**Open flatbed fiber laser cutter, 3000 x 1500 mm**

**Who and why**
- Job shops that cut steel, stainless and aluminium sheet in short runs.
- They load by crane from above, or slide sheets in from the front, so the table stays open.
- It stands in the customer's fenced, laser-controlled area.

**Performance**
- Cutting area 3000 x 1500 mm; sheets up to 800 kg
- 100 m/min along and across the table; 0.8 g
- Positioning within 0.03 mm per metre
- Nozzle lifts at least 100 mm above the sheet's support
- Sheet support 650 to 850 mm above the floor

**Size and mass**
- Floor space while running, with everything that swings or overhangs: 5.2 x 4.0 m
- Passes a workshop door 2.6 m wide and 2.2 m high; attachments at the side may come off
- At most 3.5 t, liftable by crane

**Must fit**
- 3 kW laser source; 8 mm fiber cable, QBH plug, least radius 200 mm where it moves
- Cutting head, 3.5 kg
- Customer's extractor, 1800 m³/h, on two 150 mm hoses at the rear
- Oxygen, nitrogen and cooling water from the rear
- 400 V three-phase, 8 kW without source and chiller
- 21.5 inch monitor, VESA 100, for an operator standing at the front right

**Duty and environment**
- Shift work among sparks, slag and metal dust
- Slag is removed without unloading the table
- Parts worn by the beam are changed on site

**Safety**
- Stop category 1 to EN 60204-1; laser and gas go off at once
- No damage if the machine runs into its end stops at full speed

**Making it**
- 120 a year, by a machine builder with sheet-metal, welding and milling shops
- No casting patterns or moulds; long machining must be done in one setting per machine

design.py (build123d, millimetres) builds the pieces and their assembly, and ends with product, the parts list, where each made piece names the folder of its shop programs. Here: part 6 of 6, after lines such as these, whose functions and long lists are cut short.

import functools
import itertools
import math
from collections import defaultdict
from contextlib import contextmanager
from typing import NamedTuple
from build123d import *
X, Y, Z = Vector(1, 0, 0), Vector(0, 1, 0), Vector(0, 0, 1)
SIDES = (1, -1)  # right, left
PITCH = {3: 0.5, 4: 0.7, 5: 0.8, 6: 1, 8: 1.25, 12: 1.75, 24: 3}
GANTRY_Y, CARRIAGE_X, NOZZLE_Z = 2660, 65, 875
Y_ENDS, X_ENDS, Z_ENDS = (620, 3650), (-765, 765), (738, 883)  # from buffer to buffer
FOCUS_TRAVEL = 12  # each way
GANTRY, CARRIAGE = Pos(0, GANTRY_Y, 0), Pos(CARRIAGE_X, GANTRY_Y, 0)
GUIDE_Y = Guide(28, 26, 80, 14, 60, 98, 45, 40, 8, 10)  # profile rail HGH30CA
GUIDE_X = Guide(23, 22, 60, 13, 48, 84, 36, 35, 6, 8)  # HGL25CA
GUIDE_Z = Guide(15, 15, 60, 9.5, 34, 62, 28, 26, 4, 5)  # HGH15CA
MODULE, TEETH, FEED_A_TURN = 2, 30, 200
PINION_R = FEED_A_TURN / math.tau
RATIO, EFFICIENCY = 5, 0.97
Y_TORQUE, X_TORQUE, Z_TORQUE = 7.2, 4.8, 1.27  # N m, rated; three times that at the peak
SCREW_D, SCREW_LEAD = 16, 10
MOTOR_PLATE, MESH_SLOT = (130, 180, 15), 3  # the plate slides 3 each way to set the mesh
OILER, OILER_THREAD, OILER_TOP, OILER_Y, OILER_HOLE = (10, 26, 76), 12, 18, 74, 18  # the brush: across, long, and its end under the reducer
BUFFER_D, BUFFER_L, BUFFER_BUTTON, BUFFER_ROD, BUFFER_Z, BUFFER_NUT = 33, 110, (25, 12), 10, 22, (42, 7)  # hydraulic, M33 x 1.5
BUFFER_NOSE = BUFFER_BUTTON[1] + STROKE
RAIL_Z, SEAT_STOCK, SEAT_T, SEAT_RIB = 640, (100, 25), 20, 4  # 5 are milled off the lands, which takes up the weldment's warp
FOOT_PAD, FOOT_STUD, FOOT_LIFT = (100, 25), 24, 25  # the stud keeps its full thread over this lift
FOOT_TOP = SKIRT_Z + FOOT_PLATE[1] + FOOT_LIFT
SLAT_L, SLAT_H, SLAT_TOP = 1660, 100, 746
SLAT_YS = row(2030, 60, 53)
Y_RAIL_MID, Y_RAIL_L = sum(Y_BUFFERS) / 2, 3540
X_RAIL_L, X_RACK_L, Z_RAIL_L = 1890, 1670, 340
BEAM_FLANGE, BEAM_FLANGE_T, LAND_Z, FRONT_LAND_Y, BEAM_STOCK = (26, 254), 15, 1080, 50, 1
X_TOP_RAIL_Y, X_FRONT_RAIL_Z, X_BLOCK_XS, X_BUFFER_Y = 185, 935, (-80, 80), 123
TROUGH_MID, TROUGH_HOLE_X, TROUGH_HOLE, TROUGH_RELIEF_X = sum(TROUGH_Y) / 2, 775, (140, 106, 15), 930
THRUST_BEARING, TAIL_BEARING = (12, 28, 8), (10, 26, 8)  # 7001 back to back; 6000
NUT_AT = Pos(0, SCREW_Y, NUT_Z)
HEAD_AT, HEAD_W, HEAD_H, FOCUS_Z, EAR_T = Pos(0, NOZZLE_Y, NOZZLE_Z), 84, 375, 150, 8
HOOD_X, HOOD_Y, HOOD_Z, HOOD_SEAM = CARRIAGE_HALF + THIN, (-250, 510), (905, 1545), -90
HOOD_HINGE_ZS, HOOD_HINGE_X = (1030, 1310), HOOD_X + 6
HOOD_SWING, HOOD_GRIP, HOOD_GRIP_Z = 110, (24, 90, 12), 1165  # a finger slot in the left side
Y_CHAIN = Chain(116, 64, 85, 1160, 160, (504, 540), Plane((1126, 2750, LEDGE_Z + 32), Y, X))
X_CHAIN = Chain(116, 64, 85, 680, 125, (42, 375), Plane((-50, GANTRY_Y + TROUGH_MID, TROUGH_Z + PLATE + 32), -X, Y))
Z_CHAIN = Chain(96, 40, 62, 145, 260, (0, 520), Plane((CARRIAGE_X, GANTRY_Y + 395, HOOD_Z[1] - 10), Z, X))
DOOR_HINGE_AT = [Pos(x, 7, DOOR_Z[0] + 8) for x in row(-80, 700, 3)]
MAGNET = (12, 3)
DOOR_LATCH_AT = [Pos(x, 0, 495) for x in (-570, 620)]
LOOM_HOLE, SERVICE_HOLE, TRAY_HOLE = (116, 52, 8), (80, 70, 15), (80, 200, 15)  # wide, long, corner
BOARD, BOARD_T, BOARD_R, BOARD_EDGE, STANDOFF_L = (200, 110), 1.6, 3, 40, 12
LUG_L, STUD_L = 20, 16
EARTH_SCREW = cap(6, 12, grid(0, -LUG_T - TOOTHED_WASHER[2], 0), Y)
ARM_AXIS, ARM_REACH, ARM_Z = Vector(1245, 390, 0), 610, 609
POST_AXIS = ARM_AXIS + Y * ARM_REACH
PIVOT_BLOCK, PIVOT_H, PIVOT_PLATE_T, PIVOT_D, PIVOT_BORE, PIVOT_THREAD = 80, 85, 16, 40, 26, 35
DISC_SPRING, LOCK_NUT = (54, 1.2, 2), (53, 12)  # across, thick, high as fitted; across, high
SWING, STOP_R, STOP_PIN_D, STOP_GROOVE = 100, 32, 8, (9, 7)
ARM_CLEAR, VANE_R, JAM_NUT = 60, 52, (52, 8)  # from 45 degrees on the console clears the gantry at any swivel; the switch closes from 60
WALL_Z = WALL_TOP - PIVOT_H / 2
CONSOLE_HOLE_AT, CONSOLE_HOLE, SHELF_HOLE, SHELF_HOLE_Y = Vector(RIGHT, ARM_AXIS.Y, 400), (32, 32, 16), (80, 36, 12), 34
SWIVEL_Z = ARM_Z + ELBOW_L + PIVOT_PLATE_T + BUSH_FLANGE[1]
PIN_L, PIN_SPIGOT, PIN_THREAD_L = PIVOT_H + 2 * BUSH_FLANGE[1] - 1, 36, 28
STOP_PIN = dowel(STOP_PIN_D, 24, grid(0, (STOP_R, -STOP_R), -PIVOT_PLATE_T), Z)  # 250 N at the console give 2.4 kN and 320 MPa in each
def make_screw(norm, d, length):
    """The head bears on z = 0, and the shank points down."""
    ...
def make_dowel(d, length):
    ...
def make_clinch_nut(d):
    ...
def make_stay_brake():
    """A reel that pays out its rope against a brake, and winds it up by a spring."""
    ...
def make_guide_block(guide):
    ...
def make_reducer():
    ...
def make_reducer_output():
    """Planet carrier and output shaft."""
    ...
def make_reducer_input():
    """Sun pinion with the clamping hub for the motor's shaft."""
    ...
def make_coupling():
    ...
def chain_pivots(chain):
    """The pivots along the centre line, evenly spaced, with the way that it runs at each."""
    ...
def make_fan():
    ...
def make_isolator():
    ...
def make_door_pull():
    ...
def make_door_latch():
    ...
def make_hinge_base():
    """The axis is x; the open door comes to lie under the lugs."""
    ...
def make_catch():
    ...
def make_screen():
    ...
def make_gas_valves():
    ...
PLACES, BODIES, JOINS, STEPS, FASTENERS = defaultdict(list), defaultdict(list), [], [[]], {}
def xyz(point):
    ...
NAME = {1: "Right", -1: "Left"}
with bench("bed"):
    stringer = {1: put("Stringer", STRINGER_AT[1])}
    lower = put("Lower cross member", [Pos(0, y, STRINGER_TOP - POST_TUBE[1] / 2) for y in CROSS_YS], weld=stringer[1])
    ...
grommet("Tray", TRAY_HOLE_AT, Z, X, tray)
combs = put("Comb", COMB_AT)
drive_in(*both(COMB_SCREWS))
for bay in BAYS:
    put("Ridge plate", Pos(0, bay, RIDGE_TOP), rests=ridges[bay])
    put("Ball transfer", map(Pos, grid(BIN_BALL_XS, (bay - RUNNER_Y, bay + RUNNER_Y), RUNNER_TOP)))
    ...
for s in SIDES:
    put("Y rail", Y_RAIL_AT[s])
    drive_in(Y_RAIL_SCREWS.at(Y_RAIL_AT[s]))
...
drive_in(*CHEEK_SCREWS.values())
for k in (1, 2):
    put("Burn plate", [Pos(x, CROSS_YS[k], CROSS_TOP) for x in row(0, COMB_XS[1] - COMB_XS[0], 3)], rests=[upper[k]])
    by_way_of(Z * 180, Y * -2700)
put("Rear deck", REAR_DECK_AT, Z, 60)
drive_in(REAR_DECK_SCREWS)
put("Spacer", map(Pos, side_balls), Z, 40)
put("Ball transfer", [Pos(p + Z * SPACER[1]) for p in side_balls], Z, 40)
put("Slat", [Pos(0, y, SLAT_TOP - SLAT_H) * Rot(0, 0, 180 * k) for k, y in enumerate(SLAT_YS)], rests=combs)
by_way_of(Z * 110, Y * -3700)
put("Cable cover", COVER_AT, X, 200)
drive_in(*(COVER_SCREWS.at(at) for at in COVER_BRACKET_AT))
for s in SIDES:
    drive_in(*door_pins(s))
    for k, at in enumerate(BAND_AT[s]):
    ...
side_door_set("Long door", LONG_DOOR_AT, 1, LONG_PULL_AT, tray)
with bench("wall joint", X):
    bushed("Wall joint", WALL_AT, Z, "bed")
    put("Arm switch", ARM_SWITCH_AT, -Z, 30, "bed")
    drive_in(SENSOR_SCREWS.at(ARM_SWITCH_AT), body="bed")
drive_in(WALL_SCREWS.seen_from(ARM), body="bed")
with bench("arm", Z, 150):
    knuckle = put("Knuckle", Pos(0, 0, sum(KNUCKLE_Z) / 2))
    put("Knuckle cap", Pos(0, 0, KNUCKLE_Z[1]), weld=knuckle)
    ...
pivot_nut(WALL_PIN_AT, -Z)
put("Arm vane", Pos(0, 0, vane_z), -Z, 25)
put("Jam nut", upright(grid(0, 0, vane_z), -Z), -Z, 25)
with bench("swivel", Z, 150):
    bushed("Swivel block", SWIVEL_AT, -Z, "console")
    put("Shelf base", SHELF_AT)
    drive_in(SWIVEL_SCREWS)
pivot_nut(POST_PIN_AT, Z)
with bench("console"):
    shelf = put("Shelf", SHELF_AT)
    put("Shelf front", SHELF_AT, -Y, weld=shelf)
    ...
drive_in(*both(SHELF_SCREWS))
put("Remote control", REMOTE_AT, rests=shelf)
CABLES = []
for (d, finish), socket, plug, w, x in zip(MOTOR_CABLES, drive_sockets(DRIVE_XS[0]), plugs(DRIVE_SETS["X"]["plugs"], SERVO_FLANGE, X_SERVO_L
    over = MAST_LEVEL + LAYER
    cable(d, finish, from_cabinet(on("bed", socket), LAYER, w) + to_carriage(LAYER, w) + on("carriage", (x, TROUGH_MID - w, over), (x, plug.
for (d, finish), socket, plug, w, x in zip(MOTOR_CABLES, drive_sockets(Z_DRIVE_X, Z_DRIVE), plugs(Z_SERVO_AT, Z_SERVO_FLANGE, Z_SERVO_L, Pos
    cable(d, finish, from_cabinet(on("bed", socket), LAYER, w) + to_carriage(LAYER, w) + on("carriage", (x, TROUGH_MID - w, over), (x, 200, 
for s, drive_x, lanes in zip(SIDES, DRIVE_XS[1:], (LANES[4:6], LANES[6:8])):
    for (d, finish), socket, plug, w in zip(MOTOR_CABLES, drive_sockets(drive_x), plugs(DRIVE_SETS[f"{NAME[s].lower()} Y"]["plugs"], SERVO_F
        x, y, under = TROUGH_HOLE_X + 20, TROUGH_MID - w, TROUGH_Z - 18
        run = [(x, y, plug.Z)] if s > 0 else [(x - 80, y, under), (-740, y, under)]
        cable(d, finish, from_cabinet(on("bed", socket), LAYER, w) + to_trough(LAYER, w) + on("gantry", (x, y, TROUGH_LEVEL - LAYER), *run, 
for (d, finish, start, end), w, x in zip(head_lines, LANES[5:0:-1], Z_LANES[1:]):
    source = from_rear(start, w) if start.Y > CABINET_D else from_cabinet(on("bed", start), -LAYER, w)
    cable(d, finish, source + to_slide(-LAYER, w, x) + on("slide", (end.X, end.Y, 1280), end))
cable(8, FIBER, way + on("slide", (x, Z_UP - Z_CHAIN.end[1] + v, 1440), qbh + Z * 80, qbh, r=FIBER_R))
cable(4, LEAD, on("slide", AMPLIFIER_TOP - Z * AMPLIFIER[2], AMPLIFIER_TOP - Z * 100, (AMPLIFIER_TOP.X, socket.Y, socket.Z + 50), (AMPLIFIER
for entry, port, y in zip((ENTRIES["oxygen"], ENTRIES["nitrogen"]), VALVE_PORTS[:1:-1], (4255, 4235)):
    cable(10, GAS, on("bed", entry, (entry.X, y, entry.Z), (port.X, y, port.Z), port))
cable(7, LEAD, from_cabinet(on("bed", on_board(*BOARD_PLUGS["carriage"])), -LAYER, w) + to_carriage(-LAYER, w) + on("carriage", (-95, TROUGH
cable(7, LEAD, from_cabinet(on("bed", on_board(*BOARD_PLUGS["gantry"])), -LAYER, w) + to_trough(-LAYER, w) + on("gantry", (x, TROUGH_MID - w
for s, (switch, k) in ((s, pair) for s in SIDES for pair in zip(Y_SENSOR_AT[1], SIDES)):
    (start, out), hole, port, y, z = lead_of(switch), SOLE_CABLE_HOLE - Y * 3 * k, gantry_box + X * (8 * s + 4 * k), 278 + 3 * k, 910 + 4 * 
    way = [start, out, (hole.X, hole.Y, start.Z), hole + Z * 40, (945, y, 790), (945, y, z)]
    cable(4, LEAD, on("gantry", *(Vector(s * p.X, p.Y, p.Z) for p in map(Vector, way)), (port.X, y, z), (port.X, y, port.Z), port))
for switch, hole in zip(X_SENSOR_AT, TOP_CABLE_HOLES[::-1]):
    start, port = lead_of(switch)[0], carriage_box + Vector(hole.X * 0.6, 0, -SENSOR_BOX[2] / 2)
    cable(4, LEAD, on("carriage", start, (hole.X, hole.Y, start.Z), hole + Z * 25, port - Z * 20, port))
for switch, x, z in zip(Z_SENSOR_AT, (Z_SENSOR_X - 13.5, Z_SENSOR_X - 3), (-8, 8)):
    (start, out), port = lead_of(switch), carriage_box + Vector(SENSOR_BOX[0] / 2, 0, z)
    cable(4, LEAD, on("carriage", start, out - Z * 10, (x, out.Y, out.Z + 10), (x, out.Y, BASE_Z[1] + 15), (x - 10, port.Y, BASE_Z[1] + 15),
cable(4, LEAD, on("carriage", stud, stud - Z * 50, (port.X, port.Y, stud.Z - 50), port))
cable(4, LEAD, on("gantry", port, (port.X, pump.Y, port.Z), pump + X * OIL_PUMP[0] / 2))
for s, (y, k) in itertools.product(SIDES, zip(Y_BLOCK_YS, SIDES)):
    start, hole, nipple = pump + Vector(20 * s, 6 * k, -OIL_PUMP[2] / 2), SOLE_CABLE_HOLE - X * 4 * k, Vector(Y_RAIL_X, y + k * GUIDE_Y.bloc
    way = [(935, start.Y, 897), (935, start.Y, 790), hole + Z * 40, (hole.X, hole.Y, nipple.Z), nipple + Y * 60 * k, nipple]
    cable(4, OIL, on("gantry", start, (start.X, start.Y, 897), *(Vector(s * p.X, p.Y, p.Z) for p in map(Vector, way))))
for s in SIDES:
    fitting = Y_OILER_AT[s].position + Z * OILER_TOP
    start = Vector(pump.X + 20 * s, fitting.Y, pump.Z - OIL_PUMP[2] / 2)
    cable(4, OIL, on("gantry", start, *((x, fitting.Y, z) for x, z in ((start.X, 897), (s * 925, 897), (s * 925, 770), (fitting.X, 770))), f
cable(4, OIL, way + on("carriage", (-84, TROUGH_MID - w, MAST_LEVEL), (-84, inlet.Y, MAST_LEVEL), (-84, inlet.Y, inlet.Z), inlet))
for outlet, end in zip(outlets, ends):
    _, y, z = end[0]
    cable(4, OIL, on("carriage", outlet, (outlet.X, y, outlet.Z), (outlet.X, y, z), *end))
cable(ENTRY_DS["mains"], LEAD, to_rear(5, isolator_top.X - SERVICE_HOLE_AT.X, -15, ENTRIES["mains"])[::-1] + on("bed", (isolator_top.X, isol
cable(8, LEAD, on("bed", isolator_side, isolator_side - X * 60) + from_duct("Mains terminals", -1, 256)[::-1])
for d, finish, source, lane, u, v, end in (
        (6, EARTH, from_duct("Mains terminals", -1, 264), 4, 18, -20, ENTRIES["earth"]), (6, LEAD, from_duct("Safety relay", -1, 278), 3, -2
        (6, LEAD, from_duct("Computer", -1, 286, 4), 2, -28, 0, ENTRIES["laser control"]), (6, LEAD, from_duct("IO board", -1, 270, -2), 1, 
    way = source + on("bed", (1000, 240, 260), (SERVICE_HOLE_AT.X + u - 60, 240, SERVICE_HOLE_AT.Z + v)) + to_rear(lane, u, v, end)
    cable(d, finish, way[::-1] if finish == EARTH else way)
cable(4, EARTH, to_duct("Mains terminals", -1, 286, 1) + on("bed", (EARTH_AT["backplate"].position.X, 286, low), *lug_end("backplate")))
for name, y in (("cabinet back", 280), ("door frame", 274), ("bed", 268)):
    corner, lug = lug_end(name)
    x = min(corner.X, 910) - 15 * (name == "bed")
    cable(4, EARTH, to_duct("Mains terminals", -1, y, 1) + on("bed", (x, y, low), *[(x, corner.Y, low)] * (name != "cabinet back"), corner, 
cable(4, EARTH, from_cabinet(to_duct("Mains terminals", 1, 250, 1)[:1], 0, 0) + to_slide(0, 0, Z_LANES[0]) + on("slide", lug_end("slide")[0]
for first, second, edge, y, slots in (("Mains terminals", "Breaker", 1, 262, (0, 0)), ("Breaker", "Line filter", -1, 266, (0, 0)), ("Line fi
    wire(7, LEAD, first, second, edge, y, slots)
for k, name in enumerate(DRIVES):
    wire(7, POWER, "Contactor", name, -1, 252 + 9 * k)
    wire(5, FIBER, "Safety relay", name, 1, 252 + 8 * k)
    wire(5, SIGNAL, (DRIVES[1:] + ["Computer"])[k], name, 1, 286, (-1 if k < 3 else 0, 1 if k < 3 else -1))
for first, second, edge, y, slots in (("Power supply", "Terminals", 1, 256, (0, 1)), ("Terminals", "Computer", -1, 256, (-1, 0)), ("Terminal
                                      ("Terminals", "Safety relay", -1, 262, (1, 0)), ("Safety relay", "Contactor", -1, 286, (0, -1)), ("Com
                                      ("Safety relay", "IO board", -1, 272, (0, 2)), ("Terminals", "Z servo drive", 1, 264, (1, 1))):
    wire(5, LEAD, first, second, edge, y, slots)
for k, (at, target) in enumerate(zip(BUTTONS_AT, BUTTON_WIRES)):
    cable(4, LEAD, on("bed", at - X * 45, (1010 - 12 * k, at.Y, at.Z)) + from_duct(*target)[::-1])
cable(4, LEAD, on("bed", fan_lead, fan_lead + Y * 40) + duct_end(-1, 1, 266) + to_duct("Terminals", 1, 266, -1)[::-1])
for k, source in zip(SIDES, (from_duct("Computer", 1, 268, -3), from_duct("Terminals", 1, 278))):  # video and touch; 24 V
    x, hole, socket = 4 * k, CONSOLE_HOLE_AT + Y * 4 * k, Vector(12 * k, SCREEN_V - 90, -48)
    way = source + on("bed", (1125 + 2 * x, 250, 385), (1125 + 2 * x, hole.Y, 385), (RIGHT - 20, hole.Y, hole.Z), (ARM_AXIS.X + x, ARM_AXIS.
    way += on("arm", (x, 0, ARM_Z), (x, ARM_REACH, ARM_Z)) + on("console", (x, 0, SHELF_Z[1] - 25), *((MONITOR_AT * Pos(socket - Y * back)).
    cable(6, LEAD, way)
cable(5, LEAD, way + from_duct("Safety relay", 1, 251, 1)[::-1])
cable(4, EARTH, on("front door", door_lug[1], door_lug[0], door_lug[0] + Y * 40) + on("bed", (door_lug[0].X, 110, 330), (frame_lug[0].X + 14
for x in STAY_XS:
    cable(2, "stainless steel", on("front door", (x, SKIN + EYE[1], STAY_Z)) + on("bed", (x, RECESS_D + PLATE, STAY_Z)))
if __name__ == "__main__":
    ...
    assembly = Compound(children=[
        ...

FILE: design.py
        *[at * make_screw("ISO4762", 8, 16) for at in PLACES["Cap screw M8x16"]],  # Cap screw M8x16
        *[at * make_screw("ISO4762", 8, 20) for at in PLACES["Cap screw M8x20"]],  # Cap screw M8x20
        *[at * make_screw("ISO4762", 8, 25) for at in PLACES["Cap screw M8x25"]],  # Cap screw M8x25
        *[at * make_screw("ISO4762", 8, 30) for at in PLACES["Cap screw M8x30"]],  # Cap screw M8x30
        *[at * make_screw("ISO4762", 8, 50) for at in PLACES["Cap screw M8x50"]],  # Cap screw M8x50
        *[at * make_clinch_nut(4) for at in PLACES["Clinch nut M4"]],  # Clinch nut M4
        *[at * make_clinch_nut(5) for at in PLACES["Clinch nut M5"]],  # Clinch nut M5
        *[at * make_dowel(6, 20) for at in PLACES["Dowel 6x20"]],  # Dowel 6x20
        *[at * make_dowel(6, 32) for at in PLACES["Dowel 6x32"]],  # Dowel 6x32
        *[at * make_dowel(8, 28) for at in PLACES["Dowel 8x28"]],  # Dowel 8x28
        *[at * make_screw("ISO10642", 8, 25) for at in PLACES["Countersunk screw M8x25"]],  # Countersunk screw M8x25
        *[at * make_screw("ISO4026", 6, 20) for at in PLACES["Set screw M6x20"]],  # Set screw M6x20
    ])

    WHITE, RED, BLACK, GREY = "#e4e5e8 paint", "#b81f2d paint", "#17181a plastic", "#9a9da1 plastic"
    STEEL, SHEET, ALUMINIUM = "mild steel S235", "steel DC01", "aluminium 6061-T6"

    def made(material, finish, *names, **more):
        return {name: {"folder": name.lower().replace(" ", "_"), "material": material, "finish": finish, **more} for name in names}

    def bought(what, material, finish, grams, *threads, **more):
        return {"bought": what, "material": material, "finish": finish, "grams": grams, **({"threads": sum(threads, [])} if threads else {}), **more}

    def thread(male, d, start, end, pitch=None):
        return [{"male": male, "d": d, "pitch": pitch or PITCH[d], "from": xyz(start), "to": xyz(end)}]

    def taps(part):
        return sum((thread(False, b.d, b.at, b.at + b.way * b.depth) for b in part.bores if b.kind == "tap"), [])

    def guide_unit(axis, guide, length, size, rail_grams_a_metre, block_grams):
        what = f"linear guide {size}, rail {length:g} with two blocks"
        return {f"{axis} rail": bought(what, "bearing steel 100Cr6", "steel", round(rail_grams_a_metre * length / 1000)),
                f"{axis} guide block": bought(what, "bearing steel 100Cr6", "steel", block_grams, taps(make_guide_block(guide)))}

    def servo_unit(axis, what, case_grams, rotor_grams):
        return {f"{axis} servo": bought(what, "aluminium", "#1c1d1f paint", case_grams), f"{axis} rotor": bought(what, "steel", "steel", rotor_grams)}

    def bellows_piece(what, grams):
        return bought(f"spark-proof bellows with steel end frames, {what}", "fabric", "#101112 fabric", grams)

    def chain_piece(chain, grams_a_metre):
        links = len(chain_pivots(chain)) - 1
        return bought(f"closed drag chain {chain.h} x {chain.w}, {links} links of {chain.pitch}, with end brackets", "PA6-GF30", BLACK, round(grams_a_metre * links * chain.pitch / 1000, -2))

    RACK_SET, REDUCER = "hardened helical rack and pinion, module 2, 30 teeth", "planetary reducer 5:1, size 115, 1 arcmin"
    HEAD, BALL_SCREW = "fiber laser cutting head 3 kW with focus servo motor, QBH, f 150, 24 V 2 A", "ball screw 1610 C5 with nut, ends machined"
    FACE_THREAD = thread(True, 22, (0, 0, 0), (0, 0, -16), 1)

    def hinge(name, on, moves, at, axis, **more):
        return {"name": name, "type": "hinge", "on": on, "moves": moves, "at": xyz(at), "axis": xyz(axis), **more}

    def slider(name, on, moves, at, axis, ends, drawn, **more):
        return {"name": name, "type": "slide", "on": on, "moves": moves, "at": xyz(at), "axis": xyz(axis), "range": [end - drawn for end in ends], **more}

    def push(torque, motors=1):
        """The force of servo, reducer and pinion along the rack."""
        return round(motors * torque * RATIO * EFFICIENCY / PINION_R * 1000, -1)

    TOOL = (CARRIAGE * HEAD_AT).position
    Z_PUSH = round(Z_TORQUE * math.tau * 0.9 / SCREW_LEAD * 1000, -1)
    PINION_TURN = {"right Y": ("Y", 1, "Y rack-1"), "left Y": ("Y", -1, "Y rack-2"), "X": ("X", -1, "X rack-1")}
    CUT_Z = SLAT_TOP + 6 - NOZZLE_Z

    product = {
        "name": "Open flatbed fiber laser cutter 3015",
        "yearly": 120,
        "pieces": {
            **made(STEEL, WHITE, "Stringer", "Lower cross member", "Upper cross member", "Bin runner", "Post", "Side beam", "Beam cap", "Stringer cap", "Ridge", "Table rail", "Comb lug", "Left ledge",
                   "Bin guide", "Bin stop", "Vent hood", "Apron", "Rear bearer",
                   "Right foot plate", "Left foot plate", "Right sill", "Left sill", "Right rail seat", "Left rail seat", "Right rear seat", "Left rear seat", "Lifting pad", "Arm stub", "Arm pad", "Spigot",
                   "Duct section", "Duct tail", "Duct lid", "Collar", "Hopper", "Cable tray", "Chain tray", "Cover bracket", "Deck bearer", "Trough arm", "Chain box floor", "Mast", "Chain arm",
                   "Knuckle", "Knuckle cap", "Arm tube", "Elbow half", "Pivot plate", "Shelf base"),
            **made(SHEET, WHITE, "Fascia", "Deck nose", "Recess liner", "Door frame", "Right cheek", "Left cheek", "Switch box", "Cabinet back", "Floor pan", "Front door", "Rear panel", "Rear deck", "Cable cover",
                   "Long door", "Short door", "Flank band", "Right foot cover", "Left foot cover", "Right end cover", "Left end cover", "Pinion guard", "Trough",
                   "Chain box wall", "Chain box lid", "Right hood side", "Left hood side", "Hood roof", "Hood door", "Shelf", "Shelf front", "Housing rim", "Bezel", "Housing back"),
            **made(SHEET, RED, "Front trim", "Door trim", "Flank trim"),
            **made(SHEET, "#2a2c30 paint", "Switch plate", "Slag bin"),
            **made(SHEET, "zinc steel", "Flag", "Arm vane", "Bearing cap"),
            **made("galvanised steel DX51D", "zinc steel", "Backplate"),
            **made(STEEL, "#7d8791 steel", "Slat", "Comb", "Burn plate", "Ridge plate"),
            **made(STEEL, "blackened steel", "Stop block", "Striker", "Mesh block", "Bin peg"),
            **made("stainless steel 303", "stainless steel", "Spacer"),
            **made("structural steel S355", WHITE, "Pivot pin", threads=thread(True, PIVOT_THREAD, (0, 0, PIN_L + 3), (0, 0, PIN_L + PIN_THREAD_L), 1.5)),
            **made("phosphor bronze", "bronze", "Bush"),
            **made(ALUMINIUM, WHITE, "Wall joint", "Swivel block"),
            **made(ALUMINIUM, "aluminium", "Beam", "Right sole", "Left sole", "Side rib", "Cross rib", "Right saddle", "Left saddle", "End plate", "Motor plate", "Carriage top", "Gusset",
                   "Z base", "Z slide", "Head plate", "Z motor plate", "Bearing block", "Tail block", "Nut block"),
            **made("FR4", "#1d6b3a plastic", "IO board"),
            **{name: {"bought": norm} for name, norm in FASTENERS.items()},
            **guide_unit("Y", GUIDE_Y, Y_RAIL_L, "HGH30CA", 4470, 880), **guide_unit("X", GUIDE_X, X_RAIL_L, "HGL25CA", 3210, 420), **guide_unit("Z", GUIDE_Z, Z_RAIL_L, "HGH15CA", 1450, 180),
            **servo_unit("Y", "AC servo motor 1.5 kW, 400 V, 7.2 N m, 2000 rpm, 3000 at most, 23 bit encoder", 5200, 2400),
            **servo_unit("X", "AC servo motor 1 kW, 400 V, 4.8 N m, 2000 rpm, 3000 at most, 23 bit encoder", 4400, 1900),
            **servo_unit("Z", "AC servo motor 400 W, 230 V, 1.27 N m, 3000 rpm, 23 bit encoder, brake 24 V 7 W", 1350, 350),
            "Y rack": bought(RACK_SET, "steel C45", "blackened steel", 13000),
            "X rack": bought(RACK_SET, "steel C45", "blackened steel", 6800),
            "Pinion": bought(RACK_SET, "case-hardening steel 16MnCr5", "steel", 850),
            "End washer": bought("shaft end washer 40 x 5, countersunk for M8", "steel", "blackened steel", 43),
            "Rack oiler": bought("oil brush 10 with stem M12 and fitting for a 4 mm tube", "brass", "brass", 35, thread(True, OILER_THREAD, (0, 0, 0), (0, 0, 2 - MOTOR_PLATE[2]))),
            "Oil manifold": bought("metering oil manifold, five outlets", "aluminium", "aluminium", 80),
            "Key": bought("parallel key DIN 6885 A 10 x 8 x 40", "steel C45", "steel", 24),
            "Reducer": bought(REDUCER, "steel", "#3d4f66 paint", 4600, taps(make_reducer())),
            "Reducer output": bought(REDUCER, "steel", "steel", 1700, taps(make_reducer_output())),
            "Reducer input": bought(REDUCER, "steel", "steel", 400, taps(make_reducer_input())),
            "Ball screw": bought(BALL_SCREW, "bearing steel 100Cr6", "steel", 400, thread(True, THRUST_BEARING[0], (0, 0, 2 * THRUST_BEARING[2] - 2), (0, 0, 30), 1)),
            "Ball nut": bought(BALL_SCREW, "bearing steel 100Cr6", "steel", 260),
            "Thrust bearing inner ring": bought("angular contact bearing 7001", "bearing steel 100Cr6", "steel", 7),
            "Thrust bearing outer ring": bought("angular contact bearing 7001", "bearing steel 100Cr6", "steel", 14),
            "Tail bearing inner ring": bought("ball bearing 6000-2RS", "bearing steel 100Cr6", "steel", 6),
            "Tail bearing outer ring": bought("ball bearing 6000-2RS", "bearing steel 100Cr6", "steel", 13),
            "Screw lock nut": bought("precision lock nut M12x1", "steel", "blackened steel", 15, thread(False, THRUST_BEARING[0], (0, 0, 0), (0, 0, 10), 1)),
            "Coupling": bought("bellows coupling 32 x 42, clamping hubs 10 and 14", "aluminium", "aluminium", 70, taps(make_coupling())),

            "Buffer": bought("hydraulic shock absorber M33x1.5, stroke 50, 310 J", "steel", "blackened steel", 550, thread(True, BUFFER_D, (-BUFFER_NOSE, 0, BUFFER_Z), (-BUFFER_NOSE - BUFFER_L, 0, BUFFER_Z), 1.5)),
            "Buffer nut": bought("slotted ring nut M33x1.5", "steel", "blackened steel", 28, thread(False, BUFFER_D, (0, 0, 0), (0, 0, BUFFER_NUT[1]), 1.5)),
            "Z buffer": bought("rubber buffer ring 30 x 18 x 10", "rubber NR", "black rubber", 5),
            "Limit switch": bought("inductive limit switch 24 V, PNP, normally closed, senses 5 mm", "PBT-GF30", "#e07a1f plastic", 45),
            "Cutting head": bought(HEAD, "aluminium", "#8f9aa6 aluminium", 3150),
            "Focus lens": bought(HEAD, "glass", "clear", 120),
            "Window drawer": bought(HEAD, "aluminium", "#1c1d1f paint", 160),
            "Protective window": bought(HEAD, "glass", "clear", 5),
            "Lock ring": bought(HEAD, "stainless steel 304", "stainless steel", 35),
            "Ceramic ring": bought(HEAD, "ceramic", "#f2efe6 plastic", 12),
            "Nozzle": bought(HEAD, "copper", "copper", 18),
            "Y chain": chain_piece(Y_CHAIN, 2600), "X chain": chain_piece(X_CHAIN, 2600), "Z chain": chain_piece(Z_CHAIN, 1400),
            "Front Y bellows": bellows_piece("front Y", 1900), "Rear Y bellows": bellows_piece("rear Y", 1900),
            "Right X bellows": bellows_piece("right X", 2100), "Left X bellows": bellows_piece("left X", 2100),
            "Foot": bought("levelling foot M24, 25 kN", "steel", "blackened steel", 2200, thread(True, FOOT_STUD, (0, 0, FOOT_PAD[1] + 11), (0, 0, FOOT_TOP))),
            "Foot nut": {"bought": "ISO4032 M24"},
            "Ball transfer": bought("ball transfer unit 22, stud M8, 1.2 kN", "stainless steel 304", "chrome", 110, thread(True, 8, (0, 0, 0), (0, 0, -25))),
            "Stop pin": bought(f"slotted spring pin ISO 8752 {STOP_PIN.d} x {STOP_PIN.length}", "spring steel", "blackened steel", 6),
            "Disc spring": bought("disc spring 54 x 35.4 x 1.2, 2.8 high when free", "spring steel", "blackened steel", 12),
            "Pivot nut": bought("self-locking slotted nut GUK M35x1.5", "steel", "zinc steel", 100, thread(False, PIVOT_THREAD, (0, 0, 0), (0, 0, LOCK_NUT[1]), 1.5)),
            "Jam nut": bought("slotted nut KM7, M35x1.5", "steel", "zinc steel", 55, thread(False, PIVOT_THREAD, (0, 0, 0), (0, 0, JAM_NUT[1]), 1.5)),
            "Arm switch": bought("inductive safety switch 24 V, two channels, senses 5 mm", "PBT-GF30", BLACK, 45),
            "Hinge pin half": bought("weld-on barrel hinge 64 with a stop at 110 degrees", "steel", WHITE, 25),
            "Hinge barrel half": bought("weld-on barrel hinge 64 with a stop at 110 degrees", "steel", WHITE, 20),
            "Hinge base": bought("concealed cabinet hinge with a stop at 90 degrees", "steel", "zinc steel", 55, taps(make_hinge_base())),
            "Hinge leaf": bought("concealed cabinet hinge with a stop at 90 degrees", "steel", WHITE, 20),
            "Stay eye": bought("weld-on eye plate 24 x 16, hole 6", "steel", WHITE, 10),
            "Stay brake": bought("rope stay for flaps with a braked reel, 80 N", "zinc", "zinc steel", 180, taps(make_stay_brake())),
            "Door seal": bought("self-adhesive door seal 14 x 30, pressed to 22", "foam", "black rubber", 200),
            "Outlet filter": bought("outlet filter with mat, 340 x 150, IP54", "ABS V0", GREY, 220),
            "Weld stud": bought(f"weld stud ISO 13918 PT M{EARTH_SCREW.d}x{STUD_L}", "steel", "copper", 4, thread(True, EARTH_SCREW.d, (0, 0, 0), (0, 0, STUD_L))),
            "Bumper": bought("self-adhesive bumper 10 x 3", "rubber EPDM", "black rubber", 0.3),
            "Door latch": bought("flush quarter-turn lock with detent, opened by a key", "zinc", "chrome", 120, taps(make_door_latch())),
            "Latch cam": bought("flush quarter-turn lock with detent, opened by a key", "steel", "chrome", 35),
            "Door pull": bought("flush pull with an undercut grip, 17 deep", "zinc", "chrome", 80, taps(make_door_pull())),
            "Magnet": {"bought": f"MAGNET {MAGNET[0]}x{MAGNET[1]}"},
            "Nut M4": {"bought": "ISO4032 M4"},
            "Door catch": bought("magnetic catch 25 N", "PA6", BLACK, 25, taps(make_catch())),
            "Blanking plug": bought("blanking plug 32", "PA6", GREY, 6),
            "Cable entry": bought("split cable entry frame with nine grommets and strain relief", "PA6-GF30", BLACK, 220),
            **{f"{name} grommet": bought(f"edge grommet for a hole {w} x {length}", "rubber EPDM", "black rubber", round((w + length) / 15))
               for name, (w, length, _) in dict(Loom=LOOM_HOLE, Service=SERVICE_HOLE, Tray=TRAY_HOLE, Trough=TROUGH_HOLE, Console=CONSOLE_HOLE, Shelf=SHELF_HOLE).items()},
            "Standoff": {"bought": f"STANDOFF M3x{STANDOFF_L}"},
            "DIN rail": bought("top-hat rail 35 x 7.5", "steel", "zinc steel", 150),
            "Wire duct": bought("slotted wire duct 40 x 60", "PVC", GREY, 650),
            "Wire duct lid": bought("wire duct lid 40", "PVC", GREY, 180),
            "Earth lug": bought("earth ring lug M6, 6 mm2", "copper", "copper", 5),
            "Earth stud": {"bought": f"STUD M{EARTH_SCREW.d}x{STUD_L}"},
            "Earth nut": {"bought": f"ISO4032 M{EARTH_SCREW.d}"},
            "Toothed washer": bought("toothed lock washer DIN 6798 A M6", "spring steel", "zinc steel", 0.4),
            "Servo drive": bought("servo drive 400 V, 5.4 A, 17 A peak, quick stop input, safe torque off, braking resistor and dynamic brake", "PC-ABS V0", "#2b2d31 plastic", 2000),
            "Z servo drive": bought("servo drive 230 V, 2.8 A, 10 A peak, quick stop input, safe torque off", "PC-ABS V0", "#2b2d31 plastic", 1000),
            "Computer": bought("industrial PC with motion card, 24 V 60 W", "aluminium", "#3a3d42 paint", 3200),
            "Height controller": bought("capacitive height controller 24 V 6 W", "aluminium", "aluminium", 600),
            "Height amplifier": bought("capacitive sensor amplifier 24 V 1 W", "aluminium", "aluminium", 70),
            "Line filter": bought("line filter, three phases and neutral, 400 V 30 A", "steel", "zinc steel", 1400),
            "Terminals": bought("terminal block 24 V, 16 ways, fused", "PA6 V0", GREY, 180),
            "Mains terminals": bought("terminal block 400 V 41 A with earth terminal", "PA6 V0", GREY, 160),
            "Power supply": bought("power supply 24 V 240 W", "aluminium", "aluminium", 1000),
            "Safety relay": bought("safety relay 24 V 4 W, two channels, three instant and two delayed safe contacts (0.3 s), monitored reset", "PC V0", "#e5c21c plastic", 370),
            "Contactor": bought("contactor 400 V 25 A, coil 24 V 5 W", "PA6 V0", "#55595e plastic", 530),
            "Breaker": bought("circuit breaker, three poles, C16", "PA6 V0", "#e8e8e4 plastic", 340),
            "Isolator": bought("main switch, three poles, 400 V 40 A", "PA6 V0", "#55595e plastic", 450, taps(make_isolator())),
            "Isolator knob": bought("rotary handle for a main switch", "PA6", "#c8232b plastic", 120),
            "Stop button": bought("emergency stop button 22 mm, two break contacts, 24 V", "PA6", "#d8432a plastic", 70, FACE_THREAD),
            "Key switch": bought("key switch 22 mm, 24 V", "zinc", "chrome", 90, FACE_THREAD),
            "Push button": bought("push button 22 mm, 24 V", "zinc", "chrome", 50, FACE_THREAD),
            "Button nut": bought("ring nut M22x1", "zinc", "zinc steel", 8, thread(False, 22, (0, 0, 0), (0, 0, 6), 1)),
            "Fan": bought("filter fan 120 mm, 24 V 6 W", "PBT-GF30", BLACK, 220, taps(make_fan())),
            "Sensor box": bought("M12 distribution box, six ports, 24 V", "PA6", BLACK, 160),
            "Oil pump": bought("timed oil pump 0.5 l with seven metered outlets, 24 V 20 W", "PC", "#d9d2b0 plastic", 1500),
            "Gas valves": bought("assist gas block: oxygen and nitrogen valves, proportional valve, 24 V 25 W, 25 bar", "aluminium", "aluminium", 3400, taps(make_gas_valves())),
            "Beacon": bought("warning beacon 24 V 3 W, stud M12", "PC", "#b9bcc0 plastic", 180, thread(True, 12, (0, 0, 0), (0, 0, -12))),
            "Beacon nut": {"bought": "ISO4035 M12"},
            "Screen": bought("touch monitor 21.5 inch, 24 V 25 W, VESA 100", "PC-ABS V0", BLACK, 3000, taps(make_screen())),
            "Screen glass": bought("touch monitor 21.5 inch, 24 V 25 W, VESA 100", "glass", "#0fb8a2 plastic", 1300),
            "Remote control": bought("wireless hand pendant", "ABS", "#e8925a plastic", 220),
        },
        "bodies": dict(BODIES),
        "joins": JOINS,
        "joints": [
            slider("Y", "bed", "gantry", (0, GANTRY_Y, RAIL_Z), Y, Y_ENDS, GANTRY_Y, after={"arm": -90}),  # the arm switch keeps the drives off until the console is swung out
            slider("X", "gantry", "carriage", (CARRIAGE_X, GANTRY_Y + X_TOP_RAIL_Y, LAND_Z), X, X_ENDS, CARRIAGE_X),
            slider("Z", "carriage", "slide", TOOL, Z, Z_ENDS, NOZZLE_Z),
            slider("focus", "slide", "focus lens", TOOL + Z * FOCUS_Z, Z, (-FOCUS_TRAVEL, FOCUS_TRAVEL), 0),
            *(hinge(f"{name} {part}", drive["on"], f"{name} {part}", drive["at"], Z) for name, drive in DRIVE_SETS.items() for part in ("pinion", "rotor")),
            hinge("Z screw", "carriage", "Z screw", (CARRIAGE * NUT_AT).position, Z),
            hinge("arm", "bed", "arm", ARM_AXIS + Z * WALL_Z, Z, range=[-SWING, 0], holds_by=["Disc spring-1", "Bush-2"]),
            hinge("swivel", "arm", "console", POST_AXIS + Z * SWIVEL_Z, Z, range=[-SWING / 2, SWING / 2], after={"arm": -90}, holds_by=["Disc spring-2", "Bush-4"]),
            *(hinge(name, "front door", name, at.position, Y, range=[0, 90], holds_by=[f"Latch cam-{k + 1}", f"Door latch-{k + 1}"]) for k, (name, at) in enumerate(zip(("left latch", "right latch"), DOOR_LATCH_AT))),
            hinge("front door", "bed", "front door", DOOR_HINGE_AT[1].position, X, range=[0, 90], after={"left latch": 90, "right latch": 90}, holds_by=["Latch cam-1", "Door frame-1"]),
            hinge("hood door", "carriage", "hood door", (CARRIAGE * Pos(HOOD_HINGE_X, HOOD_SEAM, HOOD_HINGE_ZS[0])).position, Z, range=[0, HOOD_SWING], holds_by=["Door catch-1", "Hood door-1"]),
        ],
        # The controller brakes inside the limit switches. If it fails, a switch starts a full stop, and the buffers take what is left over their 50 mm.
        # They bear an unbraked run at full speed too: gantry and rotors hold 510 J against 2 x 310, the carriage 140 J against 310.
        "stops": [
            {"joint": "Y", "at": Y_ENDS[0] - GANTRY_Y, "between": ["Striker-1", "Buffer-1"]}, {"joint": "Y", "at": Y_ENDS[1] - GANTRY_Y, "between": ["Striker-2", "Buffer-2"]},
            {"joint": "X", "at": X_ENDS[1] - CARRIAGE_X, "between": ["Striker-5", "Buffer-5"]}, {"joint": "X", "at": X_ENDS[0] - CARRIAGE_X, "between": ["Striker-6", "Buffer-6"]},
            {"joint": "Z", "at": Z_ENDS[1] - NOZZLE_Z, "between": ["Ball nut-1", "Z buffer-1"]}, {"joint": "Z", "at": Z_ENDS[0] - NOZZLE_Z, "between": ["Ball nut-1", "Z buffer-2"]},
            *({"joint": "arm", "at": end, "between": ["Stop pin-1", "Wall joint-1"]} for end in (-SWING, 0)),
            *({"joint": "swivel", "at": end, "between": ["Stop pin-3", "Swivel block-1"]} for end in (-SWING / 2, SWING / 2)),
            {"joint": "hood door", "at": HOOD_SWING, "between": ["Hood door-1", "Hinge pin half-1"]},
        ],
        "couples": [
            *({"follows": name + " pinion", "drive": axis, "ratio": hand * 360 / FEED_A_TURN, "between": [DRIVE_SETS[name]["pinion"], rack], "unit": True} for name, (axis, hand, rack) in PINION_TURN.items()),
            *({"follows": name + " rotor", "drive": name + " pinion", "ratio": RATIO, "between": [drive["sun"], drive["output"]], "unit": True} for name, drive in DRIVE_SETS.items()),
            {"follows": "Z screw", "drive": "Z", "ratio": -360 / SCREW_LEAD, "between": ["Ball screw-1", "Ball nut-1"], "unit": True},
        ],
        "drives": [
            {"joint": "Y", "by": DRIVE_SETS["right Y"]["motor"], "rated": push(Y_TORQUE, 2), "peak": 3 * push(Y_TORQUE, 2), "speed": 1667},
            {"joint": "X", "by": DRIVE_SETS["X"]["motor"], "rated": push(X_TORQUE), "peak": 3 * push(X_TORQUE), "speed": 1667},
            {"joint": "Z", "by": z_motor, "rated": Z_PUSH, "peak": 3 * Z_PUSH, "speed": 500, "brake": True},
            {"joint": "focus", "by": ["Cutting head-1", "Focus lens-1"], "rated": 20, "peak": 40, "speed": 100},  # motor and screw lie in the bought head
        ],
        "tools": [{"on": "Nozzle-1", "at": xyz(TOOL), "payload_kg": 3.5}],
        "slings": [*([f"{end} Y bellows-{k}", "bed", "gantry"] for end in ("Front", "Rear") for k in (1, 2)), *([f"{NAME[s]} X bellows-1", "gantry", "carriage"] for s in SIDES),
                   ["Y chain-1", "bed", "gantry"], ["X chain-1", "gantry", "carriage"], ["Z chain-1", "carriage", "slide"]],
        # Supply, 3 x 400 V with neutral and earth, 12 A: cable entry, isolator, mains terminals, breaker C16, line filter; 2.5 mm2 throughout.
        # Earth: the supply's core and a second wire of 10 mm2 end on the earth terminal; from there one wire each to backplate, cabinet back, door frame, bed and Z slide,
        #   and a strap from the frame to the door.
        # Drives: filter, contactor 25 A, then one cable to each drive. Right Y, left Y and X motor: 400 V, 5.4 A, 17 A peak, on 4 x 1.5 mm2 in the chains.
        #   Z motor: 230 V, 2.8 A, 10 A peak, on 4 x 0.75 mm2, with a pair for its brake (24 V 0.3 A, switched by the Z drive). Each encoder has its own cable to its drive.
        # Control, 24 V 10 A from the power supply through the fused terminals: computer 2.5 A, screen 1 A, head and focus motor 2 A, I/O board and valves 2.2 A;
        #   brake, height controller, safety relay, contactor and fan 1.1 A. The computer runs the drives by EtherCAT, and the laser source through the rear entry.
        # I/O board inputs: eight limit switches (two trunks from the distribution boxes), key switch, start, pause, power, and the safety relay's state.
        #   Each side of the gantry homes on its own front switch, which squares it.
        #   Outputs: oxygen and nitrogen valve, oil pump, beacon. The valves take their 24 V only through a contact of the safety relay; the card's 0 to 10 V for the gas pressure pass through.
        # Stop button and arm switch: two channels each, in series, to the safety relay. At once it opens the laser source's interlock and the valves' 24 V, and has the drives brake
        #   at full torque (Y in 85 mm and 0.1 s); 0.3 s later it drops their torque and the contactor, and the Z brake falls in (stop category 1).
        #   If the mains fail, the drives' dynamic brakes short the windings. Only the reset button lets the relay pull in again.
        "cables": CABLES,
        "order": STEPS[0],
        "carries": [{"on": [f"Slat-{k + 1}" for k in range(len(SLAT_YS))], "newtons": 7850}],
        "show": [
            {"move": {"arm": -90, "swivel": 45}, "seconds": 0.7},
            {"move": {"Y": -1750, "X": -700}, "seconds": 1.2},
            {"move": {"Z": CUT_Z, "focus": -8}, "seconds": 0.4},
            {"move": {"X": 400, "focus": 2}, "seconds": 0.8, "steady": True},
            {"move": {"X": 620, "Y": -1530}, "seconds": 0.3, "steady": True},
            {"move": {"Y": -700}, "seconds": 0.6, "steady": True},
            {"move": {"X": -480}, "seconds": 0.8, "steady": True},
            {"move": {"X": -700, "Y": -920}, "seconds": 0.3, "steady": True},
            {"move": {"Y": -1750}, "seconds": 0.6, "steady": True},
            {"move": {"Z": 0, "focus": 0}, "seconds": 0.3},
            {"move": {"Y": 0, "X": 0}, "seconds": 1},
        ],
        "spec": {"grams": 2850000, "volts": 400, "watts": 8000, "mates": [["Housing back-1", "VESA 100"]]},
    }
